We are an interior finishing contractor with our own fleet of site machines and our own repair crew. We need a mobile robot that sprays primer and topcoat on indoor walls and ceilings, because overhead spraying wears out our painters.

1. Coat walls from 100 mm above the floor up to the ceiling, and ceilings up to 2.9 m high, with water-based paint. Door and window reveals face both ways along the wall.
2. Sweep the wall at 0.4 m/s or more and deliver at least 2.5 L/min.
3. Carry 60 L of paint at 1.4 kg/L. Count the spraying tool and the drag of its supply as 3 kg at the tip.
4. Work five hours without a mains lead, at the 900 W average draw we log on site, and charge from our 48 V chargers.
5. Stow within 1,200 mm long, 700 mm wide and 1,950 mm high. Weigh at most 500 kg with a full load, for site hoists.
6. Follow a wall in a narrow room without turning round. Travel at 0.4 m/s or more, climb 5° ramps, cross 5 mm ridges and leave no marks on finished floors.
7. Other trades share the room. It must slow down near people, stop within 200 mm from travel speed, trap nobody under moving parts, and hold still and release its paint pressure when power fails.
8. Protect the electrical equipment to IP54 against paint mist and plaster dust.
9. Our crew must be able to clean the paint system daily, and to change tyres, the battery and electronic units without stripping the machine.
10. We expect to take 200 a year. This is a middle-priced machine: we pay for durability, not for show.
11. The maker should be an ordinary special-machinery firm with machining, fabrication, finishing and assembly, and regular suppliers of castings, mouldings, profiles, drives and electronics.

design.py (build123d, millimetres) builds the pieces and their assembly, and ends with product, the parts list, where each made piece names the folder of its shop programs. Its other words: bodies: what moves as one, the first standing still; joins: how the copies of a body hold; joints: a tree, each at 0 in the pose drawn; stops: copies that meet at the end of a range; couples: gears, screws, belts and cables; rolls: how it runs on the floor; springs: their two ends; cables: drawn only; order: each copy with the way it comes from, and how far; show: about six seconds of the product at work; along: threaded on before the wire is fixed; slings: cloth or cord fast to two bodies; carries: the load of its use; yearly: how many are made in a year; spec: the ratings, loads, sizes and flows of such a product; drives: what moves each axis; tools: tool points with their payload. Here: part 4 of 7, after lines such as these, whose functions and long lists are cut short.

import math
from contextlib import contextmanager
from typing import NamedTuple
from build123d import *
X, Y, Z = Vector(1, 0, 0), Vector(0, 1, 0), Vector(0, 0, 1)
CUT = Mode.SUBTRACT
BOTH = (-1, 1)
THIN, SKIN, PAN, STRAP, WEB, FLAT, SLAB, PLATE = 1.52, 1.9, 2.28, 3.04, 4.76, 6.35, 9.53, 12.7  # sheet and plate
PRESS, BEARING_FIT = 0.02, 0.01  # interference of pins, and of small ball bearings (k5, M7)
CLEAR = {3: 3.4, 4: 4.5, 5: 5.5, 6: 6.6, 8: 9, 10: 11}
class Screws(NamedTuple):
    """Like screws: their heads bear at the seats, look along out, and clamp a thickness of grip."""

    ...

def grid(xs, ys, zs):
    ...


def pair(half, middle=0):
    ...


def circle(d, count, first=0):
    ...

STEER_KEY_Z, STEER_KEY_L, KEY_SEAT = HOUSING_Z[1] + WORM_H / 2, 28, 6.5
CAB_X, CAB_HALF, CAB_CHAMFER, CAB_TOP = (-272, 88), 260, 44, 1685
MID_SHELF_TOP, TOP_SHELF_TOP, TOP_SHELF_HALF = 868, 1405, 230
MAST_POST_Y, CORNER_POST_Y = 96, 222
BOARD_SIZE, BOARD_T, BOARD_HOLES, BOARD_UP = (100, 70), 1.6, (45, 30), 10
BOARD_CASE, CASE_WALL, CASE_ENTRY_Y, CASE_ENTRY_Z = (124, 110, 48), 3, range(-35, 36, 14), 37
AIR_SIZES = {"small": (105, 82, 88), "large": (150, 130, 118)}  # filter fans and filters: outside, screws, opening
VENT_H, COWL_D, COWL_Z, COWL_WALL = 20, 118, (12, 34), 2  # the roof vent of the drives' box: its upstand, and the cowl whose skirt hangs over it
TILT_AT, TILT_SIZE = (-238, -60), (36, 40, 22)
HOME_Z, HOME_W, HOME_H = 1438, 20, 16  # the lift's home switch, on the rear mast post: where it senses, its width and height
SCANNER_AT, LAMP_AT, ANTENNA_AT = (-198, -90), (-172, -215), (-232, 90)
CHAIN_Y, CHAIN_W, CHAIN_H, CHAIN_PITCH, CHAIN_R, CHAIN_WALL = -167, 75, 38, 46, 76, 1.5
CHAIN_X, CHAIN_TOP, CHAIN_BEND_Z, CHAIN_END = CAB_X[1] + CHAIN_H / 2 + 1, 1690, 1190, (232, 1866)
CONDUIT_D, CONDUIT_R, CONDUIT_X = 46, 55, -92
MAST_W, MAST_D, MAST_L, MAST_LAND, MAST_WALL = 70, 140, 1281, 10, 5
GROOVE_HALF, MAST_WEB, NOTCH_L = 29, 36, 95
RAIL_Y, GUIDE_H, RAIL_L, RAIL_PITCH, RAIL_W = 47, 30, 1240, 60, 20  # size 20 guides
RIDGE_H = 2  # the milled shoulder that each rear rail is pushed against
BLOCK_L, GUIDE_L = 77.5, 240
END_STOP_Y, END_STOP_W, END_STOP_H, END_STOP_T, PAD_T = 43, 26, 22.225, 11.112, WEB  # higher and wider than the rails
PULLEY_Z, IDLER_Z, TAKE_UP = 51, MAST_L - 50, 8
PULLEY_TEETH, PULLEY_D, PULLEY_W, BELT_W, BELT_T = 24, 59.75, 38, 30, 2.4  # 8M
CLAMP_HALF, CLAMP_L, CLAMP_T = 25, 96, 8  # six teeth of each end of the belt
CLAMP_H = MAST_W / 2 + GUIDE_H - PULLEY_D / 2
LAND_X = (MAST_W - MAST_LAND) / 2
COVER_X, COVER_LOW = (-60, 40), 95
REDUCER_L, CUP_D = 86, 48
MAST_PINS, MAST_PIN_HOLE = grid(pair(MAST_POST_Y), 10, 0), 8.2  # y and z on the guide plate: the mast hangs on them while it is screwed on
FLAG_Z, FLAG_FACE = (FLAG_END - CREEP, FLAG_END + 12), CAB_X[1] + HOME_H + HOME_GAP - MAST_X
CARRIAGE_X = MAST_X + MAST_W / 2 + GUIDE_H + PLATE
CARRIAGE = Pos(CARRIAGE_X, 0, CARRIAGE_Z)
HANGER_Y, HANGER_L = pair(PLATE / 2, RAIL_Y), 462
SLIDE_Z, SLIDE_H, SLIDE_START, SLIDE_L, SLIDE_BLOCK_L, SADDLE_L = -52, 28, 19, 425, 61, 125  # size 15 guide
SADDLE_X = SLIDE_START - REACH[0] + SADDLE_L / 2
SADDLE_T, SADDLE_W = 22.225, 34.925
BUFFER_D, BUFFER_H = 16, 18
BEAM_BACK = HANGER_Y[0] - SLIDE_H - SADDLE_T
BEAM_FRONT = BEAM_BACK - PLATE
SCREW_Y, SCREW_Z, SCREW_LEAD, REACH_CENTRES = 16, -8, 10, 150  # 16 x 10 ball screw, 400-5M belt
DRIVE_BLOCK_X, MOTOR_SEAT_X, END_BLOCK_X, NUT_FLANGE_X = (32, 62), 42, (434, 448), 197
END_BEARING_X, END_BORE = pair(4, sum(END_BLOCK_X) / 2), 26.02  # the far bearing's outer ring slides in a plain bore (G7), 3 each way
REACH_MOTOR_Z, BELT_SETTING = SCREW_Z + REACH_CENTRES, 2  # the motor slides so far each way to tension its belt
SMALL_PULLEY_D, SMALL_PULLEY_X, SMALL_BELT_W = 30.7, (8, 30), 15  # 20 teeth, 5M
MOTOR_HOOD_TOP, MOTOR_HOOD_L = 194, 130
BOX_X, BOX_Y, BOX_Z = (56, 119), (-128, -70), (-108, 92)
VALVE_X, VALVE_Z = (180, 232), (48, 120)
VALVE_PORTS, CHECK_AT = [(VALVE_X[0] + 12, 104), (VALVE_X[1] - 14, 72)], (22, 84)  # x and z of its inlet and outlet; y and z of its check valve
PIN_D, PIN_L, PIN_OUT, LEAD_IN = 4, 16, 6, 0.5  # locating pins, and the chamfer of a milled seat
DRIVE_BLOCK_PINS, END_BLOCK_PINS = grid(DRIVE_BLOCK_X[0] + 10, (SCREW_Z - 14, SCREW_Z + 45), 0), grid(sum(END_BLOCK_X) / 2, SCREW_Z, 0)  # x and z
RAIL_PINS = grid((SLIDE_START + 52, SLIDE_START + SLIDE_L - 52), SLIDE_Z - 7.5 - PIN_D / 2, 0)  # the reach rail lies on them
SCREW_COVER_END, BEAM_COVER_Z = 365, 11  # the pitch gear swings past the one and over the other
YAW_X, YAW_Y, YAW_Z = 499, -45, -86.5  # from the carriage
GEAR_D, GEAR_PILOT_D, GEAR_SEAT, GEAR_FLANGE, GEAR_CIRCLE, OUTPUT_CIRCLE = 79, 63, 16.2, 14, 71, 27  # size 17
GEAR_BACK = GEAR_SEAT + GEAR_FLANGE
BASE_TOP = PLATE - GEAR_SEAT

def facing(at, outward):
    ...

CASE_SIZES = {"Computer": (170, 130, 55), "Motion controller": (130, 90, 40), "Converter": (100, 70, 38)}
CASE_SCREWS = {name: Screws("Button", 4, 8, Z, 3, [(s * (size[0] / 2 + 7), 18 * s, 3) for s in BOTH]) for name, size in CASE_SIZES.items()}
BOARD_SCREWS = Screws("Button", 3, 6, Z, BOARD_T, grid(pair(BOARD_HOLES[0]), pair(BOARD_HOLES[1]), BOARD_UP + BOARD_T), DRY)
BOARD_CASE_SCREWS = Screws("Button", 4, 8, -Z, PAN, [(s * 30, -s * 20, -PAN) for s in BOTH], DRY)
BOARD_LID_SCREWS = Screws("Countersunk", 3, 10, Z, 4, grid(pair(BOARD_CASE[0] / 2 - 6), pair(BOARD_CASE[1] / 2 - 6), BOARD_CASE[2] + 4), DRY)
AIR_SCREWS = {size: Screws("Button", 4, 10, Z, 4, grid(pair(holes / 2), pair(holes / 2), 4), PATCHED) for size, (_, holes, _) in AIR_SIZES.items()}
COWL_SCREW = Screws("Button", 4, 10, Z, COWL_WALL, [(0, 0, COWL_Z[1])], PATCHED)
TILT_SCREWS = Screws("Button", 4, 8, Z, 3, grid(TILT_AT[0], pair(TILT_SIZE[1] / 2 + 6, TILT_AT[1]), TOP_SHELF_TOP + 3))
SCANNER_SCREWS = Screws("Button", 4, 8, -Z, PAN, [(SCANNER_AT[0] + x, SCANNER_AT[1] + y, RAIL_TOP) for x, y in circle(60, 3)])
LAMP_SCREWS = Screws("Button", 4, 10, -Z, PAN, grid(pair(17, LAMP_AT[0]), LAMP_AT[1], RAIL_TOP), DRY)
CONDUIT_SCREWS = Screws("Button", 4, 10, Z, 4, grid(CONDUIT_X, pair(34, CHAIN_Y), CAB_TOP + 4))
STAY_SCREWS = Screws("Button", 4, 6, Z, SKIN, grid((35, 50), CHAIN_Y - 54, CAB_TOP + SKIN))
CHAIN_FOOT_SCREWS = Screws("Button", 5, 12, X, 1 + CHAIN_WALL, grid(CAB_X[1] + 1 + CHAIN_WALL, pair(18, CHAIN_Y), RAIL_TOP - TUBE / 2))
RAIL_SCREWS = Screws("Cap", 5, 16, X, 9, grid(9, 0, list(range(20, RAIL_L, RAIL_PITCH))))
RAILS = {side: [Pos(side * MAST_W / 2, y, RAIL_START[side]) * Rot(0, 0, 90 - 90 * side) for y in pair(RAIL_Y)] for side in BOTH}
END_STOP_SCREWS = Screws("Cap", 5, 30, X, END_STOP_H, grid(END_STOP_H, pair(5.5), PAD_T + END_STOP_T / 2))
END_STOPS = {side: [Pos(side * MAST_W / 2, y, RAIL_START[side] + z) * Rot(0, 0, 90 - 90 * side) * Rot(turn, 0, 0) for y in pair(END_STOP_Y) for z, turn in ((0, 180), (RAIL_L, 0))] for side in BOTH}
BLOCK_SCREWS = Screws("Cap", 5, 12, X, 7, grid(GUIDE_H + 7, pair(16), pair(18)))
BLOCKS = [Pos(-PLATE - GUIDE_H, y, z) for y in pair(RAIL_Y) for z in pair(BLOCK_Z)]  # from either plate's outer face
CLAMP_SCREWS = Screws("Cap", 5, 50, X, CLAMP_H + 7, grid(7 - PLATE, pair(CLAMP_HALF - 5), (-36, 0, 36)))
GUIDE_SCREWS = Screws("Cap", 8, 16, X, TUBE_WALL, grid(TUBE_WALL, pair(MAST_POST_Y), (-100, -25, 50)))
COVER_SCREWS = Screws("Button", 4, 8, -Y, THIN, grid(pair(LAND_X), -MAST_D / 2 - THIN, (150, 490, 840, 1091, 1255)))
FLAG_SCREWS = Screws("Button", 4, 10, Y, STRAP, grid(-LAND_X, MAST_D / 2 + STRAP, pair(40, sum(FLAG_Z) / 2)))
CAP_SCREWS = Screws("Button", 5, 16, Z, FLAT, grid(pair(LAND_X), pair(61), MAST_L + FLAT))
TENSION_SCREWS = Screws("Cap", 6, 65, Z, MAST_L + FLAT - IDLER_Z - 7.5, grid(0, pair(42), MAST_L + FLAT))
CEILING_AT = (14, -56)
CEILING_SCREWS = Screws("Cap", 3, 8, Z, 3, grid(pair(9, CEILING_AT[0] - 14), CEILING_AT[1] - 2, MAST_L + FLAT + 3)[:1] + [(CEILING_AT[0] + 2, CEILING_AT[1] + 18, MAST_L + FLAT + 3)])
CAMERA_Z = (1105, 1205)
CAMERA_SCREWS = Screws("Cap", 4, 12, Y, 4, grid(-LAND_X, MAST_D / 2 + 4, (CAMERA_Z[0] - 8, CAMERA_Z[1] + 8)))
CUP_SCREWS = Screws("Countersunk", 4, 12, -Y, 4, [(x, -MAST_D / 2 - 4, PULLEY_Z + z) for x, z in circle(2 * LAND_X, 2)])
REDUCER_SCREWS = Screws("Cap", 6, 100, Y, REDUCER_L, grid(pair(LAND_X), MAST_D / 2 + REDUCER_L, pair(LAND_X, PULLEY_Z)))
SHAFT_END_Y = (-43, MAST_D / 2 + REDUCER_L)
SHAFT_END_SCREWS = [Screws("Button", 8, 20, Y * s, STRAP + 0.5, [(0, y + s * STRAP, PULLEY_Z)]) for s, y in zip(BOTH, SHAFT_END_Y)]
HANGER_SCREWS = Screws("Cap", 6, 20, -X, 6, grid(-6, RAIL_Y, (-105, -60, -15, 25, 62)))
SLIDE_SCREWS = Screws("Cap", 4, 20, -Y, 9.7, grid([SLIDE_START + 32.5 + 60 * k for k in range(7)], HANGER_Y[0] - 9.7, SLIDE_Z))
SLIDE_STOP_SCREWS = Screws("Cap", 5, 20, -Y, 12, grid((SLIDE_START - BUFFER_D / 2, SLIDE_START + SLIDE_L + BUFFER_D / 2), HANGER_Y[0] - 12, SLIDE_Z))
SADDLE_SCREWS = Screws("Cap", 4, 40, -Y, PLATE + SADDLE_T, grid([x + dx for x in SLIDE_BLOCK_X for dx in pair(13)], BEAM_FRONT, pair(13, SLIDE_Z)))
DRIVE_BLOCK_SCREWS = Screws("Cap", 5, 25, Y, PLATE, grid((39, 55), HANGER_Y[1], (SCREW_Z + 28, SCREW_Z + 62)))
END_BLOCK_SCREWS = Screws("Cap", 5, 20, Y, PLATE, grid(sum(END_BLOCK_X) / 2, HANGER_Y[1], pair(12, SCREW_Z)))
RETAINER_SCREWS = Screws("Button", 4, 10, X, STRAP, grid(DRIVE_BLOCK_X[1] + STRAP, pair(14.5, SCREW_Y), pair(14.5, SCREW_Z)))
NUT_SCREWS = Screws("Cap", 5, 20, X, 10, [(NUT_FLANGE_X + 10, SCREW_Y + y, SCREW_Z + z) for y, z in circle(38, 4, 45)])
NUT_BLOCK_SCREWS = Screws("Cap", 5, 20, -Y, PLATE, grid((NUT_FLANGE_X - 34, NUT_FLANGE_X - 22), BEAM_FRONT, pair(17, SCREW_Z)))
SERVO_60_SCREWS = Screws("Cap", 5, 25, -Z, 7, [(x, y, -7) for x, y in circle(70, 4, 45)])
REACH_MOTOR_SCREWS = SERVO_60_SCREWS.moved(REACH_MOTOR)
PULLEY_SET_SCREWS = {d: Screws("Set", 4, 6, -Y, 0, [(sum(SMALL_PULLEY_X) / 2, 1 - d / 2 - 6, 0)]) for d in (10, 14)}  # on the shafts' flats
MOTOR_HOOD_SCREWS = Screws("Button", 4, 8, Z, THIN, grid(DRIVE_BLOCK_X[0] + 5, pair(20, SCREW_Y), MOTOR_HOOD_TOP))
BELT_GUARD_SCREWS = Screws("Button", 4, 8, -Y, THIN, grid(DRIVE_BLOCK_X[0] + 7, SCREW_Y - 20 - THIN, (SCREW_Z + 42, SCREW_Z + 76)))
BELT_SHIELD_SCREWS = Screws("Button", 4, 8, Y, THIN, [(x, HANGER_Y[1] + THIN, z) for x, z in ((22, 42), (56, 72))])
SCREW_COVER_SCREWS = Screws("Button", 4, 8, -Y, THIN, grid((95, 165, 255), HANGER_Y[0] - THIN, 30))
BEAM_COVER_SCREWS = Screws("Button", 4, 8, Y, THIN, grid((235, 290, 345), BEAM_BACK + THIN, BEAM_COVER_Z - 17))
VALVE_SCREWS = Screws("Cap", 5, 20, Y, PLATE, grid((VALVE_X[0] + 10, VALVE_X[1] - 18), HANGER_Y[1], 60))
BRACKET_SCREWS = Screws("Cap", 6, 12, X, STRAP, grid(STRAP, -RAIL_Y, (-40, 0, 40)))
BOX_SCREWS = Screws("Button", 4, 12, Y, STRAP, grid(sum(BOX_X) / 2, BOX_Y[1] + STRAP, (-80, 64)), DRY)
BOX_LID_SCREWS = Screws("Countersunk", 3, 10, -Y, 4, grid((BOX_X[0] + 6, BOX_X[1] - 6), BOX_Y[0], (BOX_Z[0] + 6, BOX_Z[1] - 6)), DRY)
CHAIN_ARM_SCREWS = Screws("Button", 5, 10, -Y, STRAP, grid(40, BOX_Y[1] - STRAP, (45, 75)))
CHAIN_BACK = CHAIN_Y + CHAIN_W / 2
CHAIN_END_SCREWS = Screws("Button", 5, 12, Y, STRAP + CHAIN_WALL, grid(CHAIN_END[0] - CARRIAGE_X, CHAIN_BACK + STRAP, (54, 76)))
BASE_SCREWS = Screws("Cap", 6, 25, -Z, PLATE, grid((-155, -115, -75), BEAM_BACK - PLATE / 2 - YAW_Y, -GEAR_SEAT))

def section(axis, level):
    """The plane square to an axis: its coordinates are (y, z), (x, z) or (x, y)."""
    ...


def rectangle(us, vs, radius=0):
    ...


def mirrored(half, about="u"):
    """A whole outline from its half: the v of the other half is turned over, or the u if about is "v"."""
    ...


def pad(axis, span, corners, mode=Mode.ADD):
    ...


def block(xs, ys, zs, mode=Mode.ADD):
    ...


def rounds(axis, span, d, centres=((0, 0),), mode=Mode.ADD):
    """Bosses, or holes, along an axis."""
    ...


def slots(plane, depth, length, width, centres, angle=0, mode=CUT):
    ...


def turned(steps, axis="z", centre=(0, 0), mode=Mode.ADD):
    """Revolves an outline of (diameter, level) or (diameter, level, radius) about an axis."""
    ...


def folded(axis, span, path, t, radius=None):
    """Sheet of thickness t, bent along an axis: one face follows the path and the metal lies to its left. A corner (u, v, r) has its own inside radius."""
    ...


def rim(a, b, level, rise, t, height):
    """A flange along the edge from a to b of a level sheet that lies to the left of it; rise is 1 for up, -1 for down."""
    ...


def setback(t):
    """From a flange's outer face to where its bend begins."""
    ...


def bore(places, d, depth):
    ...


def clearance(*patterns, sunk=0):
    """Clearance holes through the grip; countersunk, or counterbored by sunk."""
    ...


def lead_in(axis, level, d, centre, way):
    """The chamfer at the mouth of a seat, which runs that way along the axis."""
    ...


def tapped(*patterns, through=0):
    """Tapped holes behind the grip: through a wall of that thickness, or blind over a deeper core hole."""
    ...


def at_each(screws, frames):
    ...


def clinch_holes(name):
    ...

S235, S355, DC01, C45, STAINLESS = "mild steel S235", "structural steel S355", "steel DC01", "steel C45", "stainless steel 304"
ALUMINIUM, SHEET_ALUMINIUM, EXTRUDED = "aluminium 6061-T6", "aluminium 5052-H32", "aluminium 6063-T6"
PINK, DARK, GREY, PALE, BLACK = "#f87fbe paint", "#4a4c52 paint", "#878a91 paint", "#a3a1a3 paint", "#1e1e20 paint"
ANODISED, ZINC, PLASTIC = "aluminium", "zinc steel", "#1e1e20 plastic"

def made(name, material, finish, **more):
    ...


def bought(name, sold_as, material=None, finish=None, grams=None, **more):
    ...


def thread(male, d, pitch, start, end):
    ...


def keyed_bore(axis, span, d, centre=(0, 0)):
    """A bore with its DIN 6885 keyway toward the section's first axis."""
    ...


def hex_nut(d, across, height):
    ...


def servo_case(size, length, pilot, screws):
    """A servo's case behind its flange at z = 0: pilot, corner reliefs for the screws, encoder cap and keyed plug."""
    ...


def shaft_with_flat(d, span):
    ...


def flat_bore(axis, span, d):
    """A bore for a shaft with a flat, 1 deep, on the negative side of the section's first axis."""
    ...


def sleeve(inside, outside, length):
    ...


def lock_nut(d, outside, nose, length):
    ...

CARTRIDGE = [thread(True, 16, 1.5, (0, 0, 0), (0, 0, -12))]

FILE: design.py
def din_device(width, depth):
    """Its catches reach 0.6 behind the rail's lips."""
    with BuildPart() as device:
        block(pair(width / 2), (-7.5 - depth, -7.5), pair(28))
        block(pair(width / 2), (-7.5 - depth * 0.6, -7.5), pair(42))
        for s in BOTH:
            pad("x", pair(width / 2), [(-7.5, s * 17.5), (-6.5, s * 17.5), (-6.5, s * 16.9), (-3, s * 18), (-3, s * 19), (-7.5, s * 19)])
    return device.part


@bought("Contactor", "DC contactor 60 V 100 A, coil 24 V, with precharge resistor", "PA6", "#d8d8d4 plastic", 380)
def make_contactor():
    return din_device(45, 90)


@bought("Safety relay", "configurable safety relay 24 V with two-channel inputs, reset and release inputs, and instant and delayed contacts 6 A", "PA6", "#e8c51c plastic", 320)
def make_safety_relay():
    return din_device(45, 105)


@bought("Fuse holder", "fuse holder with 80 A fuse, 60 V", "PA6", "#d8d8d4 plastic", 120)
def make_fuse_holder():
    return din_device(27, 65)


@bought("Distributor", "fused distribution block 60 V with minus bar: 6 x 15 A, 30 A and 40 A switched, 10 A direct", "PA6", "#d8d8d4 plastic", 260)
def make_distributor():
    return din_device(40, 70)


def finned_case(name):
    length, width, height = CASE_SIZES[name]
    with BuildPart() as case:
        pad("z", (0, height), rectangle(pair(length / 2), pair(width / 2), 3))
        block(pair(length / 2 + 13), pair(width / 2 - 10), (0, CASE_SCREWS[name].grip))
        with GridLocations(1, 10, 1, width // 10 - 1):
            with Locations((0, 0, height)):
                Box(length, 5, 12, mode=CUT)
        clearance(CASE_SCREWS[name])
    return case.part


@bought("Computer", "fanless industrial computer IP65, 24 V 25 W, with Wi-Fi", "aluminium", BLACK, 1400)
def make_computer():
    return finned_case("Computer")


@bought("Motion controller", "motion controller IP65, 24 V, CAN, with digital inputs and outputs", "aluminium", "#8d9096 paint", 450)
def make_motion_controller():
    return finned_case("Motion controller")


@bought("Converter", "potted DC converter IP67, 48 V to 24 V 240 W", "aluminium", ANODISED, 380)
def make_converter():
    return finned_case("Converter")


@bought("Tilt sensor", "two-axis inclinometer IP67, 24 V, CAN", "aluminium", BLACK, 80)
def make_tilt_sensor():
    (x, y), (width, length, height), z = TILT_AT, TILT_SIZE, TOP_SHELF_TOP
    with BuildPart() as sensor:
        pad("z", (z, z + height), rectangle(pair(width / 2, x), pair(length / 2, y), 3))
        pad("z", (z, z + TILT_SCREWS.grip), rectangle(pair(width / 2, x), pair(length / 2 + 12, y), 3))
        clearance(TILT_SCREWS)
    return sensor.part


@made("Output board", "FR4", "green")
def make_output_board():
    with BuildPart() as board:
        pad("z", (0, BOARD_T), rectangle(pair(BOARD_SIZE[0] / 2), pair(BOARD_SIZE[1] / 2), 2))
        rounds("z", (0, BOARD_T), 3.2, grid(pair(BOARD_HOLES[0]), pair(BOARD_HOLES[1]), 0), CUT)
    return board.part


BOARD_BOX = "enclosure IP65 124 x 110 x 52 with bosses and membrane entries"


@bought("Board case", BOARD_BOX, "ABS", "#d8d8d4 plastic", threads=BOARD_SCREWS.threads(6) + BOARD_CASE_SCREWS.threads(7) + BOARD_LID_SCREWS.threads(8))
def make_board_case():
    length, width, height = BOARD_CASE
    with BuildPart() as case:
        pad("z", (0, height), rectangle(pair(length / 2), pair(width / 2), 4))
        pad("z", (CASE_WALL, height), rectangle(pair(length / 2 - CASE_WALL), pair(width / 2 - CASE_WALL)), CUT)
        for screws, d, top in ((BOARD_LID_SCREWS, 9, height), (BOARD_SCREWS, 7, BOARD_UP), (BOARD_CASE_SCREWS, 9, BOARD_UP - 2.5)):
            rounds("z", (0, top), d, screws.seats)
        for screws, depth in ((BOARD_LID_SCREWS, 8), (BOARD_SCREWS, 6), (BOARD_CASE_SCREWS, 7)):
            tapped(screws, through=depth)
        rounds("x", (length / 2 - CASE_WALL, length / 2), 5, [(y, CASE_ENTRY_Z) for y in CASE_ENTRY_Y], CUT)
    return case.part


@bought("Board case lid", BOARD_BOX + ", lid", "ABS", "#d8d8d4 plastic")
def make_board_case_lid():
    length, width, height = BOARD_CASE
    with BuildPart() as lid:
        pad("z", (height, height + BOARD_LID_SCREWS.grip), rectangle(pair(length / 2), pair(width / 2), 4))
        clearance(BOARD_LID_SCREWS)
    return lid.part


def air_unit(size, height):
    """Flange, housing and louvre, on the outside of a sheet; mat and rotor are left out"""
    (outside, _, opening), screws = AIR_SIZES[size], AIR_SCREWS[size]
    with BuildPart() as unit:
        pad("z", (0, screws.grip), rectangle(pair(outside / 2), pair(outside / 2), 3))
        rounds("z", (0, height), opening + 6)
        rounds("z", (0, height - 3), opening, mode=CUT)
        for y in range(-int(opening / 2) + 12, int(opening / 2) - 8, 8):
            half = math.sqrt((opening / 2 - 2) ** 2 - (abs(y) + 2.5) ** 2)
            block(pair(half), pair(2.5, y), (height - 3, height), CUT)
        clearance(screws)
    return unit.part


@bought("Drive fan", "filter fan IP54, 105 square, 24 V 5 W, 45 m3/h", "ABS", PLASTIC, 220)
def make_drive_fan():
    return air_unit("small", 48)


@bought("Pump fan", "filter fan IP54, 150 square, 24 V 12 W, 110 m3/h", "ABS", PLASTIC, 480)
def make_pump_fan():
    return air_unit("large", 62)


ROOF_VENT = "roof vent IP54, 105 square, with filter mat"


@bought("Box filter", ROOF_VENT, "ABS", PLASTIC, 70, threads=COWL_SCREW.threads(10))
def make_box_filter():
    with BuildPart() as vent:
        add(air_unit("small", VENT_H))
        rounds("z", (VENT_H - 3, COWL_Z[1] - COWL_WALL), 14)
        tapped(COWL_SCREW, through=10)
    return vent.part


@bought("Vent cowl", ROOF_VENT + ", cowl", "ABS", PLASTIC)
def make_vent_cowl():  # what drips or sprays from the hose above runs off outside the upstand
    (low, top), inside = COWL_Z, COWL_D - 2 * COWL_WALL
    with BuildPart() as cowl:
        turned([(0, top), (COWL_D, top, 6), (COWL_D, low), (inside, low), (inside, top - COWL_WALL, 4), (0, top - COWL_WALL)])
        clearance(COWL_SCREW)
    return cowl.part


@bought("Door filter", "outlet filter IP54, 150 square", "ABS", PLASTIC, 140)
def make_door_filter():
    return air_unit("large", 14)


@bought("Scanner", "laser scanner 24 V, 360 degrees, for navigation", "aluminium", BLACK, 420, threads=SCANNER_SCREWS.threads(8))
def make_scanner():
    with BuildPart() as scanner:
        turned([(0, CAB_TOP), (84, CAB_TOP), (84, CAB_TOP + 34, 2), (78, CAB_TOP + 34), (78, CAB_TOP + 58), (88, CAB_TOP + 58), (88, CAB_TOP + 68, 4), (0, CAB_TOP + 68)], "z", SCANNER_AT)
        tapped(SCANNER_SCREWS, through=8)
    return scanner.part


@bought("Lamp", "signal lamp 24 V 2 W, green", "PC", "#a8f5d8 plastic", 60, threads=LAMP_SCREWS.threads(10))
def make_lamp():
    with BuildPart() as lamp:
        turned([(0, CAB_TOP), (50, CAB_TOP), (50, CAB_TOP + 56, 24), (0, CAB_TOP + 56)], "z", LAMP_AT)
        tapped(LAMP_SCREWS, through=10)
    return lamp.part


@bought("Antenna", "Wi-Fi stub antenna with M8 stud", "ABS", PLASTIC, 25, threads=[thread(True, 8, 1.25, (0, 0, 0), (0, 0, -12))])
def make_antenna():
    with BuildPart() as antenna:
        turned([(0, -12), (8, -12), (8, 0), (26, 0), (26, 10), (18, 14), (16, 72, 6), (0, 72)])
    return antenna.part


@bought("Antenna nut", "ISO4032 M8")
def make_antenna_nut():
    return hex_nut(8, 13, 6.8)


CONDUIT_Z = CHAIN_TOP + 2 + CONDUIT_R


@bought("Conduit", "protective conduit 46 with flange fitting", "PA6", "#38383a plastic", 160)
def make_conduit():
    with BuildPart() as conduit:
        with BuildLine(section("y", CHAIN_Y)):
            FilletPolyline((CONDUIT_X, CAB_TOP), (CONDUIT_X, CONDUIT_Z), (CHAIN_X, CONDUIT_Z), (CHAIN_X, CHAIN_TOP + 1), radius=CONDUIT_R)
        with BuildSketch(Plane.XY.offset(CAB_TOP)):
            with Locations((CONDUIT_X, CHAIN_Y)):
                Circle(CONDUIT_D / 2)
                Circle(CONDUIT_D / 2 - 3, mode=CUT)
        sweep()
        pad("z", (CAB_TOP, CAB_TOP + CONDUIT_SCREWS.grip), rectangle(pair(26, CONDUIT_X), pair(41, CHAIN_Y), 10))
        rounds("z", (CAB_TOP, CAB_TOP + CONDUIT_SCREWS.grip), CONDUIT_D - 6, [(CONDUIT_X, CHAIN_Y)], CUT)
        clearance(CONDUIT_SCREWS)
    return conduit.part


@made("Conduit stay", DC01, PINK)
def make_conduit_stay():
    y = CHAIN_Y - CHAIN_W / 2
    with BuildPart() as stay:
        folded("x", (28, 84), [(y - 26, CAB_TOP), (y, CAB_TOP), (y, CAB_TOP + 64)], SKIN)
        pad("y", (y - 3, y), [(27, CAB_TOP + 14), (62, CAB_TOP + 65), (27, CAB_TOP + 65)], CUT)
        rounds("y", (y - 3, y), 5, [(72, CAB_TOP + 52)], CUT)  # a cable tie holds the conduit
        clearance(STAY_SCREWS)
    return stay.part


def chain_pivots():
    """From the fixed end down, round the bend and up to the carriage."""
    centre = Vector(CHAIN_X + CHAIN_R, CHAIN_BEND_Z)
    down = [Vector(CHAIN_X, CHAIN_TOP + (CHAIN_BEND_Z - CHAIN_TOP) * k / 11) for k in range(11)]
    bend = [centre + Vector(-CHAIN_R, 0).rotate(Axis.Z, 36 * k) for k in range(6)]
    last = Vector(CHAIN_END[0], CHAIN_END[1] - CHAIN_PITCH)
    return down + bend + [bend[-1] + (last - bend[-1]) * (k / 14) for k in range(1, 15)] + [Vector(CHAIN_END)]


@bought("Cable chain", "cable chain 25 x 57, pitch 46, radius 55, with pivoting end links", "PA6", "#2b2a28 plastic", flexible=True)
def make_cable_chain():
    pivots, sides = chain_pivots(), pair(CHAIN_W / 2, CHAIN_Y)
    links = list(zip(pivots, pivots[1:]))
    with BuildPart() as chain:
        with BuildSketch(section("y", sides[0])) as side:
            for a, b in links[1:-1]:
                SlotCenterPoint((a + b) / 2, b, CHAIN_H)
            for a, b in (links[0], links[-1]):
                with Locations((a + b) / 2):
                    Rectangle(CHAIN_H - 0.02, (b - a).length)
        with BuildSketch(section("y", sides[0])) as bars:
            for a, b in links:
                with Locations(Location((a + b) / 2, (0, 0, 1), math.degrees(math.atan2((b - a).Y, (b - a).X)))):
                    with Locations((0, (CHAIN_H - CHAIN_WALL) / 2), (0, (CHAIN_WALL - CHAIN_H) / 2)):
                        Rectangle(26, CHAIN_WALL)
        extrude(bars.sketch, CHAIN_W, dir=Y)
        for shift in (0, CHAIN_W - CHAIN_WALL):
            extrude(side.sketch.moved(Pos(0, shift)), CHAIN_WALL, dir=Y)
        rounds("y", (sides[0] - 1, sides[0]), 14, [(p.X, p.Y) for p in pivots[1:-1]])
        rounds("y", (sides[0] - 1, sides[0] + CHAIN_WALL), 9, [(p.X, p.Y) for p in pivots[1:-1]], CUT)
        block((CAB_X[1], CAB_X[1] + CHAIN_FOOT_SCREWS.grip), sides, (CHAIN_TOP - 38, CHAIN_TOP - 8))
        clearance(CHAIN_FOOT_SCREWS, CHAIN_END_SCREWS.moved(CARRIAGE))
    return chain.part


# ================================================================ lift
@made("Mast", EXTRUDED, "#b9b4aa paint")
def make_mast():
    half, inner, web = MAST_W / 2, MAST_W / 2 - MAST_LAND, MAST_WEB / 2
    ridge = RAIL_Y + RAIL_W / 2
    flank = [(half, -MAST_D / 2), (half, -GROOVE_HALF), (web, -GROOVE_HALF, 2), (web, GROOVE_HALF, 2), (half, GROOVE_HALF), (half, ridge), (half + RIDGE_H, ridge), (half + RIDGE_H, MAST_D / 2, 1)]
    with BuildPart() as mast:
        pad("z", (0, MAST_L), mirrored(flank, "v"))  # the rails' seats are milled, two in each set-up
        for s in BOTH:
            pad("z", (0, MAST_L), rectangle(pair(inner), sorted((s * (GROOVE_HALF + MAST_WALL), s * (MAST_D / 2 - MAST_WALL))), 2), CUT)
        pad("z", (0, MAST_L), rectangle(pair(web - MAST_WALL), pair(GROOVE_HALF), 2), CUT)
        for zs in ((-20, NOTCH_L), (MAST_L - NOTCH_L, MAST_L + 20)):  # the web is cut back for the pulleys
            pad("x", pair(MAST_W / 2), rectangle(pair(GROOVE_HALF), zs, 10), CUT)
        rounds("y", (-MAST_D / 2, -GROOVE_HALF), CUP_D, [(0, PULLEY_Z)], CUT)
        rounds("y", (GROOVE_HALF, MAST_D / 2), 40, [(0, PULLEY_Z)], CUT)
        slots(section("y", MAST_D / 2), MAST_D, 15.1 + 2 * TAKE_UP, 15.1, [(0, IDLER_Z)], 90)
        for side in BOTH:
            tapped(*at_each(RAIL_SCREWS, RAILS[side]), *at_each(END_STOP_SCREWS, END_STOPS[side]), through=MAST_LAND)
        tapped(COVER_SCREWS, FLAG_SCREWS, CAP_SCREWS, CAMERA_SCREWS, CUP_SCREWS, REDUCER_SCREWS)
    return mast.part


GUIDE_20, GUIDE_15 = "linear guide size 20 with scrapers", "linear guide size 15 with scrapers"


def rail_profile(width, height, grow=0):
    """A profile rail's section: x up from its seat, with a raceway groove in each flank."""
    w, h = width / 2 + grow, height + grow
    return mirrored([(0, w), (0.35 * height, w), (0.45 * height, w - 2.2), (0.65 * height, w - 2.2), (0.75 * height, w), (h, w)])


@bought("Lift rail", GUIDE_20, "steel", "steel")
def make_lift_rail():  # the rear rail lies against the mast's ridge, and the plate's blocks line up the front one before it is tightened
    with BuildPart() as rail:
        pad("z", (0, RAIL_L), rail_profile(RAIL_W, 17.5))
        clearance(RAIL_SCREWS, sunk=8.5)
        bore(RAIL_SCREWS.places(), 6, RAIL_SCREWS.grip)
    return rail.part


@bought("Lift block", GUIDE_20, "steel", "steel", 300, threads=BLOCK_SCREWS.threads(6.5))
def make_lift_block():
    with BuildPart() as part:
        block((4.6, GUIDE_H), pair(22), pair(25))
        block((4.6, GUIDE_H - 1), pair(21.5), pair(BLOCK_L / 2))
        pad("z", pair(BLOCK_L / 2), rail_profile(RAIL_W, 17.5, 0.03), CUT)
        tapped(BLOCK_SCREWS, through=6.5)
    return part.part


@bought("Buffer", "polyurethane buffer 16 x 18 with steel sleeve", "TPU", "#c8a028 plastic")
def make_buffer():
    with BuildPart() as buffer:
        turned([(5.5, 0), (BUFFER_D, 0), (BUFFER_D, BUFFER_H), (10, BUFFER_H), (10, SLIDE_STOP_SCREWS.grip), (5.5, SLIDE_STOP_SCREWS.grip)])
    return buffer.part


def end_stop_face():
    return rectangle((0, END_STOP_H), pair(END_STOP_W / 2))


@made("End stop", S235, ZINC)
def make_end_stop():
    with BuildPart() as part:
        pad("z", (PAD_T, PAD_T + END_STOP_T), end_stop_face())
        clearance(END_STOP_SCREWS)
    return part.part


@bought("Stop pad", "polyurethane pad 26 x 22 x 4.8, 90 Shore A", "TPU", "#c8a028 plastic")
def make_stop_pad():
    with BuildPart() as part:
        pad("z", (0, PAD_T), end_stop_face())
    return part.part


def guide_plate(half):
    """Carries four blocks and a belt clamp on its -x face."""
    pad("x", (-PLATE, 0), rectangle(pair(half), pair(GUIDE_L / 2), 5))
    clearance(*at_each(BLOCK_SCREWS, BLOCKS), CLAMP_SCREWS._replace(grip=7), sunk=PLATE - 7)


@made("Guide plate", ALUMINIUM, ANODISED)
def make_guide_plate():
    with BuildPart() as plate:
        guide_plate(MAST_POST_Y + 14)
        tapped(GUIDE_SCREWS, through=PLATE)
        rounds("x", (-PLATE, 0), 8 - PRESS, MAST_PINS, CUT)
    return plate.part


@made("Carriage plate", ALUMINIUM, ANODISED)
def make_carriage_plate():
    with BuildPart() as plate:
        guide_plate(MAST_D / 2)
        clearance(HANGER_SCREWS, sunk=PLATE - HANGER_SCREWS.grip)
        tapped(BRACKET_SCREWS, through=PLATE)
    return plate.part


CLAMP_FACE = -PLATE - CLAMP_H


@made("Belt clamp", ALUMINIUM, ANODISED)
def make_belt_clamp():
    with BuildPart() as clamp:
        pad("x", (CLAMP_FACE, -PLATE), rectangle(pair(CLAMP_HALF), pair(CLAMP_L / 2), 3))
        block((CLAMP_FACE, CLAMP_FACE + BELT_T), pair(BELT_W / 2 + 0.5), pair(CLAMP_L / 2), CUT)
        clearance(CLAMP_SCREWS)
    return clamp.part


@bought("Toothed plate", "clamping plate for 8M belt, 30 wide", "aluminium", ANODISED, threads=CLAMP_SCREWS.threads(CLAMP_T))
def make_toothed_plate():
    with BuildPart() as plate:
        block((CLAMP_FACE - CLAMP_T, CLAMP_FACE), pair(CLAMP_HALF), pair(CLAMP_L / 2))
        rounds("y", pair(BELT_W / 2 + 1), 5.2, [(CLAMP_FACE - 0.8, z) for z in range(4 - CLAMP_L // 2, CLAMP_L // 2, 8)], CUT)
        tapped(CLAMP_SCREWS, through=CLAMP_T)
    return plate.part


def toothed_pulley(axis, span, d, teeth, groove, flange):
    """Its grooves run right across, or lie between two flanges 2 thick."""
    low, high = span
    rounds(axis, span, d)
    rounds(axis, span, groove, circle(d - 0.3 * groove, teeth), CUT)
    for ends in ((low, low + 2), (high - 2, high)) if flange else ():
        rounds(axis, ends, flange)


@bought("Lift pulley", "toothed pulley 8M, 24 teeth, for 30 belt, keyed bore 20", "steel", "steel")
def make_lift_pulley():
    with BuildPart() as pulley:
        toothed_pulley("y", pair(PULLEY_W / 2), PULLEY_D, PULLEY_TEETH, 5.2, 66)
        keyed_bore("y", pair(PULLEY_W / 2), 20)
    return pulley.part


def belt_loop(axis, span, low, high, d, t):
    """The belt's back; its teeth are left out."""
    with BuildPart() as belt:
        with BuildSketch(section(axis, span[0])) as loop:
            with Locations((0, (low + high) / 2)):
                SlotCenterToCenter(high - low, d + 2 * t, rotation=90)
                SlotCenterToCenter(high - low, d, rotation=90, mode=CUT)
        extrude(loop.sketch, span[1] - span[0], dir={"x": X, "y": Y}[axis])
    return belt.part


@bought("Lift belt", "open-ended toothed belt 8M, 30 wide, steel cord, 319 teeth", "rubber", "black rubber")
def make_lift_belt():  # its ends meet in the carriage's clamp
    return belt_loop("y", pair(BELT_W / 2), PULLEY_Z, IDLER_Z, PULLEY_D, BELT_T)


@bought("Idler", "toothed idler 8M, 24 teeth, for 30 belt, bored for two bearings 6002", "steel", "steel")
def make_idler():
    half, seat = PULLEY_W / 2, PULLEY_W / 2 - 9
    with BuildPart() as idler:
        toothed_pulley("y", pair(half), PULLEY_D, PULLEY_TEETH, 5.2, 66)
        turned([(0, -half), (32.8, -half), (32, 0.4 - half), (32, -seat), (27, -seat), (27, seat), (32, seat), (32, half - 0.4), (32.8, half), (0, half)], "y", mode=CUT)
    return idler.part


@made("Idler axle", C45, "blackened steel")
def make_idler_axle():
    half = MAST_D / 2 - 0.5
    with BuildPart() as axle:
        turned([(0, -half), (13, -half), (14.99, 1 - half), (14.99, half - 1), (13, half), (0, half)], "y")
        tapped(TENSION_SCREWS.moved(Pos(0, 0, -IDLER_Z)), through=15)
    return axle.part


@made("Idler spacer", ALUMINIUM, ANODISED)
def make_idler_spacer():
    return sleeve(15.2, 20, GROOVE_HALF - PULLEY_W / 2 - 0.1)


@made("Bearing cup", ALUMINIUM, ANODISED)
def make_bearing_cup():
    face, body = -MAST_D / 2, CUP_D - 0.04
    with BuildPart() as cup:
        turned([(36, face - 4), (74, face - 4), (74, face), (body, face), (body, -GROOVE_HALF - 0.8), (body - 1.6, -GROOVE_HALF), (43, -GROOVE_HALF), (42, -GROOVE_HALF - 0.5),
                (42, SHAFT_END_Y[0]), (36, SHAFT_END_Y[0])], "y", (0, PULLEY_Z))
        clearance(CUP_SCREWS)
    return cup.part


LIFT_KEY_Y = (0, MAST_D / 2 + 24)


@made("Lift shaft", C45, "blackened steel")
def make_lift_shaft():
    front, rear, collar = SHAFT_END_Y[0] + 0.5, SHAFT_END_Y[1] - 0.5, (PULLEY_W / 2, MAST_D / 2)
    with BuildPart() as shaft:
        turned([(0, front), (18.4, front), (19.99, front + 0.8), (19.99, collar[0]), (28, collar[0]), (28, collar[1]), (19.99, collar[1]), (19.99, rear - 0.8), (18.4, rear), (0, rear)], "y", (0, PULLEY_Z))
        slots(section("x", KEY_SEAT), 4, STEER_KEY_L, 6, [(y, PULLEY_Z) for y in LIFT_KEY_Y])
        tapped(*SHAFT_END_SCREWS)
    return shaft.part


@made("Pulley spacer", ALUMINIUM, ANODISED)
def make_pulley_spacer():
    return sleeve(20.2, 26, -SHAFT_END_Y[0] - 12 - PULLEY_W / 2)


@made("End washer", S235, ZINC)
def make_end_washer():
    with BuildPart() as washer:
        rounds("z", (0, STRAP), 26)
        rounds("z", (0, STRAP), CLEAR[8], mode=CUT)
    return washer.part


LIFT_DRIVE = "servo gearmotor 48 V 750 W, 43 N m at the hollow shaft of its right-angle reducer 20:1, with brake 4 N m and absolute encoder"
REDUCER_Y = (MAST_D / 2, MAST_D / 2 + REDUCER_L)
LIFT_PLUG = (56, sum(REDUCER_Y) / 2 + 26, PULLEY_Z + 159)


@bought("Lift reducer", LIFT_DRIVE, "aluminium", "#8d9096 paint", 3000)
def make_lift_reducer():
    y = sum(REDUCER_Y) / 2
    with BuildPart() as reducer:
        pad("y", REDUCER_Y, rectangle(pair(42), pair(42, PULLEY_Z), 6))
        rounds("z", (PULLEY_Z + 42, PULLEY_Z + 72), 68, [(0, y)])
        pad("z", (PULLEY_Z + 72, PULLEY_Z + 84), rectangle(pair(40), pair(40, y), 6))
        rounds("y", REDUCER_Y, 36.2, [(0, PULLEY_Z)], CUT)
        clearance(REDUCER_SCREWS)
    return reducer.part


@bought("Lift motor", LIFT_DRIVE, "aluminium", BLACK, 3200)
def make_lift_motor():
    y, z = sum(REDUCER_Y) / 2, PULLEY_Z + 84
    with BuildPart() as motor:
        pad("z", (z, z + 130), rectangle(pair(40), pair(40, y), 14))
        turned([(0, z + 130), (74, z + 130), (74, z + 160, 4), (0, z + 160)], "z", (0, y))
        block((30, LIFT_PLUG[0] + 10), pair(10, LIFT_PLUG[1]), (LIFT_PLUG[2] + 20, LIFT_PLUG[2] + 38))  # keyed angle plug
        rounds("z", (LIFT_PLUG[2], LIFT_PLUG[2] + 20), 19, [LIFT_PLUG])
    return motor.part


@bought("Lift output", LIFT_DRIVE, "steel")
def make_lift_output():
    with BuildPart() as output:
        rounds("y", REDUCER_Y, 36, [(0, PULLEY_Z)])
        keyed_bore("y", REDUCER_Y, 20, (0, PULLEY_Z))
    return output.part


@made("Mast cap", S235, BLACK)
def make_mast_cap():
    with BuildPart() as cap:
        pad("z", (MAST_L, MAST_L + FLAT), rectangle(pair(MAST_W / 2 + 4), pair(MAST_D / 2 + 2), 5))
        clearance(CAP_SCREWS, TENSION_SCREWS)
        tapped(CEILING_SCREWS, through=FLAT)
    return cap.part


@made("Mast cover", SHEET_ALUMINIUM, "#c9c2b4 paint")
def make_mast_cover():
    with BuildPart() as cover:
        pad("y", (-MAST_D / 2 - THIN, -MAST_D / 2), rectangle(COVER_X, (COVER_LOW, MAST_L - 1), 3))
        clearance(COVER_SCREWS)
    return cover.part


@made("Home flag", S235, BLACK)
def make_home_flag():  # its lower edge is the lift's home, with the mast's top at 1,870
    with BuildPart() as flag:
        folded("z", FLAG_Z, [(FLAG_FACE, MAST_POST_Y + HOME_W / 2), (FLAG_FACE, MAST_D / 2), (6 - LAND_X, MAST_D / 2)], STRAP)
        clearance(FLAG_SCREWS)
    return flag.part


@bought("Ceiling sensor", "ultrasonic distance sensor 24 V", "PBT-GF30", PLASTIC, 20)
def make_ceiling_sensor():
    z = MAST_L + FLAT
    with BuildPart() as sensor:
        turned([(0, z), (22, z), (22, z + 18, 3), (0, z + 18)], "z", CEILING_AT)
        for x, y, _ in CEILING_SCREWS.seats:
            with BuildSketch(Plane.XY.offset(z)):
                SlotCenterPoint(((x + CEILING_AT[0]) / 2, (y + CEILING_AT[1]) / 2), (x, y), 8)
            extrude(amount=CEILING_SCREWS.grip)
        clearance(CEILING_SCREWS)
    return sensor.part


@bought("Camera", "vision sensor 24 V with window", "aluminium", "#3a3b3f paint", 420)
def make_camera():
    y = MAST_D / 2
    with BuildPart() as camera:
        pad("x", (-56, -8), rectangle((y, y + 84), CAMERA_Z, 3))
        block(pair(12, -LAND_X), (y, y + CAMERA_SCREWS.grip), (CAMERA_Z[0] - 15, CAMERA_Z[1] + 15))
        rounds("x", (-8, 10), 32, [(y + 54, sum(CAMERA_Z) / 2)])
        clearance(CAMERA_SCREWS)
    return camera.part


# ================================================================ reach
@made("Hanger", ALUMINIUM, ANODISED)
def make_hanger():
    with BuildPart() as hanger:
        pad("y", HANGER_Y, [(0, -120), (205, -120, 20), (320, -68, 40), (HANGER_L, -68, 5), (HANGER_L, 16, 5), (278, 28, 20), (228, 80, 20), (0, 80)])  # the pitch motor swings over it
        tapped(HANGER_SCREWS)
        tapped(SLIDE_SCREWS, SLIDE_STOP_SCREWS, SCREW_COVER_SCREWS, BELT_SHIELD_SCREWS, through=PLATE)
        clearance(DRIVE_BLOCK_SCREWS, END_BLOCK_SCREWS, VALVE_SCREWS)
        rounds("y", HANGER_Y, PIN_D - PRESS, DRIVE_BLOCK_PINS + END_BLOCK_PINS + RAIL_PINS, CUT)
    return hanger.part


def pin_hole(face, way, d, depth, pins):
    """Blind, from a face across y; the drill goes a little deeper than the reamer."""
    drill = PIN_D - 0.2
    steps = [(0, 0), (d, 0), (d, depth), (drill, depth), (drill, depth + 0.5), (0.2, depth + 0.5 + 0.3 * drill), (0, depth + 0.5 + 0.3 * drill)]
    for x, z, _ in pins:
        turned([(size, face + way * level) for size, level in steps], "y", (x, z), CUT)


def pin_seats(pins):
    """In a block on the hanger, for the hanger's pins."""
    pin_hole(HANGER_Y[0], -1, PIN_D + PRESS, PIN_OUT + 2, pins)


def along_hanger(grow=0):
    return [(HANGER_Y[0] - u, SLIDE_Z + v) for u, v in rail_profile(15, 15, grow)]


@bought("Reach rail", GUIDE_15, "steel", "steel")
def make_reach_rail():
    with BuildPart() as rail:
        pad("x", (SLIDE_START, SLIDE_START + SLIDE_L), along_hanger())
        clearance(SLIDE_SCREWS, sunk=5.3)
    return rail.part


SADDLE_HOLES = Screws("Cap", 4, 40, -Y, 0, grid(pair(13), HANGER_Y[0] - SLIDE_H, pair(13, SLIDE_Z)))


@bought("Reach block", GUIDE_15, "steel", "steel", 180, threads=SADDLE_HOLES.threads(6.5))
def make_reach_block():
    top = HANGER_Y[0] - SLIDE_H
    with BuildPart() as part:
        block(pair(20), (top, HANGER_Y[0] - 4.3), pair(17, SLIDE_Z))
        block(pair(SLIDE_BLOCK_L / 2), (top + 1, HANGER_Y[0] - 4.3), pair(16.5, SLIDE_Z))
        pad("x", pair(SLIDE_BLOCK_L / 2), along_hanger(0.03), CUT)
        tapped(SADDLE_HOLES, through=6.5)
    return part.part


@made("Saddle", ALUMINIUM, ANODISED)
def make_saddle():
    with BuildPart() as saddle:
        block(pair(SADDLE_L / 2, SADDLE_X), (BEAM_BACK, BEAM_BACK + SADDLE_T), pair(SADDLE_W / 2, SLIDE_Z))
        clearance(SADDLE_SCREWS)
    return saddle.part


@made("Drive block", ALUMINIUM, ANODISED)
def make_drive_block():
    """Holds the ball screw's paired bearings and, above the hanger, the motor."""
    front, top, neck, centre = SCREW_Y - 20, MOTOR_HOOD_TOP - THIN, 96, (SCREW_Y, SCREW_Z)
    with BuildPart() as part:
        pad("x", DRIVE_BLOCK_X, [(front, SCREW_Z - 21, 3), (HANGER_Y[0], SCREW_Z - 21), (HANGER_Y[0], neck - 13, 8), (SCREW_Y + 32, neck - 3, 8), (SCREW_Y + 32, top, 3), (SCREW_Y - 32, top, 3),
                                 (SCREW_Y - 32, neck + 12, 8), (front, neck - 8, 8)])
        block((MOTOR_SEAT_X, DRIVE_BLOCK_X[1]), pair(40, SCREW_Y), (72, top), CUT)
        rounds("x", DRIVE_BLOCK_X, 23, [centre], CUT)
        rounds("x", (DRIVE_BLOCK_X[1] - 16, DRIVE_BLOCK_X[1]), 28, [centre], CUT)
        lead_in("x", DRIVE_BLOCK_X[1], 28, centre, -1)
        pin_seats(DRIVE_BLOCK_PINS)
        rounds("x", DRIVE_BLOCK_X, 50.5 + 2 * BELT_SETTING, [(SCREW_Y, REACH_MOTOR_Z)], CUT)
        tapped(DRIVE_BLOCK_SCREWS, RETAINER_SCREWS, MOTOR_HOOD_SCREWS, BELT_GUARD_SCREWS)
        slots(section("x", DRIVE_BLOCK_X[0]), MOTOR_SEAT_X - DRIVE_BLOCK_X[0], CLEAR[5] + 2 * BELT_SETTING, CLEAR[5], [(p.Y, p.Z) for p in REACH_MOTOR_SCREWS.seats], 90)
    return part.part

@made("Retainer", S235, ZINC)
def make_retainer():
    span = (DRIVE_BLOCK_X[1], DRIVE_BLOCK_X[1] + STRAP)
    with BuildPart() as retainer:
        pad("x", span, rectangle(pair(20, SCREW_Y), pair(20, SCREW_Z), 3))
        rounds("x", span, 23, [(SCREW_Y, SCREW_Z)], CUT)
        clearance(RETAINER_SCREWS)
    return retainer.part


@made("End block", ALUMINIUM, ANODISED)
def make_end_block():
    nose = 17  # round, so that the far upright swings past it with the beam drawn in
    with BuildPart() as part:
        pad("x", END_BLOCK_X, [(SCREW_Y - nose, SCREW_Z - 18, nose), (HANGER_Y[0], SCREW_Z - 18), (HANGER_Y[0], SCREW_Z + 18), (SCREW_Y - nose, SCREW_Z + 18, nose)])
        rounds("x", END_BLOCK_X, END_BORE, [(SCREW_Y, SCREW_Z)], CUT)
        lead_in("x", END_BLOCK_X[1], END_BORE, (SCREW_Y, SCREW_Z), -1)
        pin_seats(END_BLOCK_PINS)
        tapped(END_BLOCK_SCREWS)
    return part.part


BALL_SCREW = "ball screw 16 x 10 with flange nut and machined ends"
JOURNAL_X, CLIP_GROOVE_D = DRIVE_BLOCK_X[1] - 16, 9.6  # the groove of DIN 471 for a shaft of 10


@bought("Ball screw", BALL_SCREW, "steel", "steel", threads=[thread(True, 12, 1, (JOURNAL_X, 0, 0), (DRIVE_BLOCK_X[0], 0, 0))])
def make_ball_screw():
    start, end = SMALL_PULLEY_X[0], END_BEARING_X[1]
    with BuildPart() as screw:
        turned([(0, start), (10, start), (10, DRIVE_BLOCK_X[0]), (12, DRIVE_BLOCK_X[0]), (12, DRIVE_BLOCK_X[1]), (16, DRIVE_BLOCK_X[1]), (16, end - 8), (10 + BEARING_FIT, end - 8), (10 + BEARING_FIT, end),
                (CLIP_GROOVE_D, end), (CLIP_GROOVE_D, end + 1.1), (10, end + 1.1), (10, end + 2.5), (9, end + 3), (0, end + 3)], "x")
        block(SMALL_PULLEY_X, (-6, -4), pair(6), CUT)
    return screw.part


@bought("Circlip", "circlip for shafts DIN 471 10 x 1", "spring steel", "blackened steel", flexible=True)
def make_circlip():
    with BuildPart() as clip:
        rounds("z", (0, 1), 12.4, [(-0.4, 0)])
        rounds("z", (0, 1), 3.3, grid(6.2, pair(2), 0))
        rounds("z", (0, 1), CLIP_GROOVE_D, [(0, 0)], CUT)
        rounds("z", (0, 1), 1.5, grid(6.2, pair(2), 0), CUT)
        block((0, 8), pair(0.5), (0, 1), CUT)
    return clip.part


@bought("Ball nut", BALL_SCREW, "steel", "steel")
def make_ball_nut():
    centre = (SCREW_Y, SCREW_Z)
    with BuildPart() as nut:
        turned([(16.06, NUT_FLANGE_X - 47), (28, NUT_FLANGE_X - 47), (28, NUT_FLANGE_X), (48, NUT_FLANGE_X), (48, NUT_FLANGE_X + 10), (16.06, NUT_FLANGE_X + 10)], "x", centre)
        for s in BOTH:
            block(pair(11, NUT_FLANGE_X), (SCREW_Y + s * 20, SCREW_Y + s * 25), pair(25, SCREW_Z), CUT)
        clearance(NUT_SCREWS)
    return nut.part


@bought("Screw nut, thread lock", "shaft lock nut M12x1", "steel", threads=[thread(False, 12, 1, (0, 0, 0), (0, 0, 12))])
def make_screw_nut():
    return lock_nut(12, 21, 16, 12)


@made("Nut block", ALUMINIUM, ANODISED)
def make_nut_block():  # it finds its place on the beam from the screw before it is tightened
    span = (NUT_FLANGE_X - 40, NUT_FLANGE_X)
    with BuildPart() as part:
        pad("x", span, [(BEAM_BACK, SCREW_Z - 23), (SCREW_Y + 20, SCREW_Z - 23, 5), (SCREW_Y + 20, SCREW_Z + 23, 5), (BEAM_BACK, SCREW_Z + 23)])
        rounds("x", span, 28.1, [(SCREW_Y, SCREW_Z)], CUT)
        lead_in("x", span[1], 28.1, (SCREW_Y, SCREW_Z), -1)
        tapped(NUT_SCREWS, NUT_BLOCK_SCREWS)
    return part.part


def small_pulley(d, flange):
    with BuildPart() as pulley:
        toothed_pulley("x", SMALL_PULLEY_X, SMALL_PULLEY_D, 20, 3.05, flange)
        flat_bore("x", SMALL_PULLEY_X, d)
        tapped(PULLEY_SET_SCREWS[d].moved(Pos(0, -8)), through=14.5)
    return pulley.part


def pulley_thread(d):
    x = sum(SMALL_PULLEY_X) / 2
    return [thread(False, 4, 0.7, (x, -SMALL_PULLEY_D / 2 + 2, 0), (x, 1 - d / 2, 0))]


@bought("Screw pulley", "toothed pulley 5M, 20 teeth, for 15 belt, bore 10 with flat", "aluminium", ANODISED, threads=pulley_thread(10))
def make_screw_pulley():
    return small_pulley(10, 36)


@bought("Motor pulley", "toothed pulley 5M, 20 teeth, for 15 belt, without flanges, bore 14 with flat", "aluminium", ANODISED, threads=pulley_thread(14))
def make_motor_pulley():  # the belt slides onto it from its end
    return small_pulley(14, None)


@bought("Reach belt", "toothed belt 400-5M, 15 wide", "rubber", "black rubber")
def make_reach_belt():
    return belt_loop("x", pair(SMALL_BELT_W / 2, sum(SMALL_PULLEY_X) / 2), SCREW_Z, REACH_MOTOR_Z, SMALL_PULLEY_D, 1.7)


REACH_DRIVE = "servo motor 48 V 200 W, 60 frame, with absolute encoder"


@bought("Reach motor", REACH_DRIVE, "aluminium", BLACK, 900)
def make_reach_motor():
    with BuildPart() as motor:
        servo_case(60, 122, 50, SERVO_60_SCREWS)
        rounds("z", (-60, 2.5), 14.1, mode=CUT)
    return motor.part


@bought("Reach motor shaft", REACH_DRIVE, "steel")
def make_reach_motor_shaft():
    with BuildPart() as shaft:
        shaft_with_flat(14, (-59.9, MOTOR_SEAT_X - SMALL_PULLEY_X[0]))
    return shaft.part


@made("Motor hood", SHEET_ALUMINIUM, "#c9c2b4 paint")
def make_motor_hood():
    xs, ys, back = (4, 4 + MOTOR_HOOD_L), (SCREW_Y - 38, SCREW_Y + 44), setback(THIN)
    with BuildPart() as hood:
        pad("z", (MOTOR_HOOD_TOP - THIN, MOTOR_HOOD_TOP), rectangle((xs[0] + back, xs[1]), (ys[0] + back, ys[1] - back)))
        rim((xs[0] + back, ys[0]), (xs[1], ys[0]), MOTOR_HOOD_TOP, -1, THIN, 104)
        rim((xs[1], ys[1]), (xs[0] + back, ys[1]), MOTOR_HOOD_TOP, -1, THIN, 60)
        rim((xs[0], ys[1] - back), (xs[0], ys[0] + back), MOTOR_HOOD_TOP, -1, THIN, 72)
        clearance(MOTOR_HOOD_SCREWS)
    return hood.part


@made("Belt guard", SHEET_ALUMINIUM, ANODISED)
def make_belt_guard():
    front, low = SCREW_Y - 20 - THIN, SCREW_Z - 25
    with BuildPart() as guard:
        folded("x", (2, DRIVE_BLOCK_X[0] + 14), [(SCREW_Y - 35, 85), (front, 85), (front, low), (HANGER_Y[0] - 4, low)], THIN)
        clearance(BELT_GUARD_SCREWS)
    return guard.part


@made("Belt shield", SHEET_ALUMINIUM, ANODISED)
def make_belt_shield():  # closes the gap between hanger and motor hood
    with BuildPart() as shield:
        pad("y", (HANGER_Y[1], HANGER_Y[1] + THIN), [(7, 32, 3), (32, 32, 3), (32, 64, 3), (70, 64, 3), (70, 140, 3), (7, 140, 3)])
        clearance(BELT_SHIELD_SCREWS)
    return shield.part


@made("Screw cover", SHEET_ALUMINIUM, ANODISED)
def make_screw_cover():
    with BuildPart() as cover:
        folded("x", (72, SCREW_COVER_END), [(BEAM_BACK + 2, 18), (HANGER_Y[0], 18), (HANGER_Y[0], 37)], THIN)
        pad("y", (HANGER_Y[0] - THIN, HANGER_Y[0]), [(270, 38), (278, 30), (SCREW_COVER_END + 1, 30), (SCREW_COVER_END + 1, 38)], CUT)
        clearance(SCREW_COVER_SCREWS)
    return cover.part


@made("Beam cover", SHEET_ALUMINIUM, ANODISED)
def make_beam_cover():
    """Slides out from under the screw cover with the beam, so that screw and rail are roofed at any reach."""
    start, skirt, wide, tip, top, edge = NUT_FLANGE_X + 18, 462, 475, 516, BEAM_COVER_Z + THIN, HANGER_Y[0] - 3
    bend = BEAM_BACK + setback(THIN)
    with BuildPart() as cover:
        pad("z", (BEAM_COVER_Z, top), [(start, bend), (skirt, bend), (skirt + 8, 2), (tip, 2, 3), (tip, 25, 3), (wide + 8, 25), (wide, edge), (start, edge, 3)])
        rim((start, BEAM_BACK), (skirt, BEAM_BACK), top, -1, THIN, 26)
        clearance(BEAM_COVER_SCREWS)
    return cover.part


@made("Beam", ALUMINIUM, "#b4b0ab paint")
def make_beam():
    start, low, foot, top = SADDLE_X - SADDLE_L / 2, SLIDE_Z - 20, YAW_Z + BASE_TOP, SCREW_Z + 24
    with BuildPart() as beam:
        pad("y", (BEAM_FRONT, BEAM_BACK), [(start, low, 5), (250, low, 20), (340, -44, 10), (322, foot), (440, foot), (440, foot + 22, 5), (356, 6, 12), (230, top, 40), (start, top, 5)])
        clearance(SADDLE_SCREWS, NUT_BLOCK_SCREWS)
        tapped(BEAM_COVER_SCREWS, through=PLATE)
        tapped(BASE_SCREWS.moved(Pos(YAW_X, YAW_Y, YAW_Z)))
    return beam.part


PAINT_VALVE = "shut-off valve 25 MPa with two coils 24 V and a bypass port M16x1.5"
CHECK = facing((VALVE_X[0], *CHECK_AT), -X)


@bought("Paint valve", PAINT_VALVE, "stainless steel", "stainless steel", 900, threads=[*VALVE_SCREWS.threads(10), thread(False, 16, 1.5, CHECK.position, (CHECK * Pos(0, 0, -14)).position)])
def make_paint_valve():  # of its passages only the bypass round its seat is drawn
    (y, z), outlet_x = CHECK_AT, VALVE_PORTS[1][0]
    with BuildPart() as valve:
        pad("y", (6, HANGER_Y[0]), rectangle(VALVE_X, VALVE_Z, 3))
        rounds("y", (6, y + 3), 6, VALVE_PORTS, CUT)
        for x, level in VALVE_PORTS:
            rounds("z", sorted((z, level)), 3, [(x, y)], CUT)
        rounds("x", (VALVE_X[0], outlet_x + 3), 6, [CHECK_AT], CUT)
        bore([CHECK], 16, 15)
        tapped(VALVE_SCREWS, through=10)
    return valve.part


@bought("Check valve", "carbide ball check valve for paint 25 MPa, opens at 0.05 MPa, M16x1.5", "stainless steel", "stainless steel", threads=CARTRIDGE)
def make_check_valve():
    """Lets the gun's side, at its nose, flow back past the shut paint valve, so that the manifold's valves and sensor serve the whole line.."""
    with BuildPart() as valve:
        turned([(0, -20), (6, -20), (6, -12), (16, -12), (16, 10, 1), (0, 10)])
        add(hex_nut(10, 19, 8))
        rounds("z", (-20, -11), 3, mode=CUT)
        rounds("x", pair(3), 2, [(0, -13.5)], CUT)
    return valve.part


@bought("Valve coil", PAINT_VALVE, "PA6", PLASTIC, 60)
def make_valve_coil():
    with BuildPart() as coil:
        turned([(0, 0), (22, 0), (22, 40, 2), (10, 40), (10, 46), (0, 46)])
    return coil.part


@made("Box bracket", SHEET_ALUMINIUM, ANODISED)
def make_box_bracket():
    with BuildPart() as bracket:
        folded("z", (BOX_Z[0] + 14, BOX_Z[1] - 4), [(0, -RAIL_Y + 11), (0, BOX_Y[1]), (BOX_X[1], BOX_Y[1])], STRAP)
        clearance(BRACKET_SCREWS, BOX_SCREWS)
        clinch_holes("Box bracket")
    return bracket.part


@made("Chain arm", S235, BLACK)
def make_chain_arm():
    with BuildPart() as arm:
        folded("z", (34, 88), [(CHAIN_END[0] - CARRIAGE_X - 16, CHAIN_BACK), (14, CHAIN_BACK), (14, BOX_Y[1] - STRAP), (50, BOX_Y[1] - STRAP)], STRAP)
        clearance(CHAIN_ARM_SCREWS, CHAIN_END_SCREWS)
    return arm.part


JUNCTION_BOX, WHITE = "junction box IP65 200 x 63 x 58 with terminals", "#ececec plastic"
BOX_GLANDS = [Pos(x, sum(BOX_Y) / 2, z) * Rot(turn, 0, 0) for z, turn in zip(BOX_Z, (180, 0)) for x in pair(12, sum(BOX_X) / 2)]
GLAND_THREADS = [thread(False, 16, 1.5, g.position, (g * Pos(0, 0, -4)).position) for g in BOX_GLANDS]


@bought("Junction box", JUNCTION_BOX, "ABS", WHITE, threads=BOX_SCREWS.threads(11) + BOX_LID_SCREWS.threads(8) + GLAND_THREADS)
def make_junction_box():
    span = (BOX_Y[0] + BOX_LID_SCREWS.grip, BOX_Y[1])
    with BuildPart() as box:
        pad("y", span, rectangle(BOX_X, BOX_Z, 4))
        pad("y", (span[0], span[1] - 3), rectangle((BOX_X[0] + 3, BOX_X[1] - 3), (BOX_Z[0] + 4, BOX_Z[1] - 4)), CUT)
        rounds("y", span, 9, [(x, z) for x, _, z in BOX_LID_SCREWS.seats])
        block(pair(9, sum(BOX_X) / 2), (span[1] - 14, span[1]), (BOX_Z[0] + 20, BOX_Z[1] - 20))  # terminal strip
        tapped(BOX_SCREWS, through=11)
        tapped(BOX_LID_SCREWS, through=8)
        bore(BOX_GLANDS, 16, 4)
    return box.part


@bought("Junction box lid", JUNCTION_BOX + ", lid", "ABS", WHITE)
def make_junction_box_lid():
    with BuildPart() as lid:
        pad("y", (BOX_Y[0], BOX_Y[0] + BOX_LID_SCREWS.grip), rectangle(BOX_X, BOX_Z, 4))
        clearance(BOX_LID_SCREWS)
    return lid.part


# ================================================================ wrist
GEAR = "strain wave reducer size 17, 50:1, with crossed-roller bearing and lip seal"
GEAR_HOLES = Screws("Cap", 4, 30, -Z, GEAR_FLANGE, [(x, y, -GEAR_BACK) for x, y in circle(GEAR_CIRCLE, 4, 45)])
OUTPUT_HOLES = Screws("Cap", 5, 10, Z, 0, [(x, y, 0) for x, y in circle(OUTPUT_CIRCLE, 6, 30)])
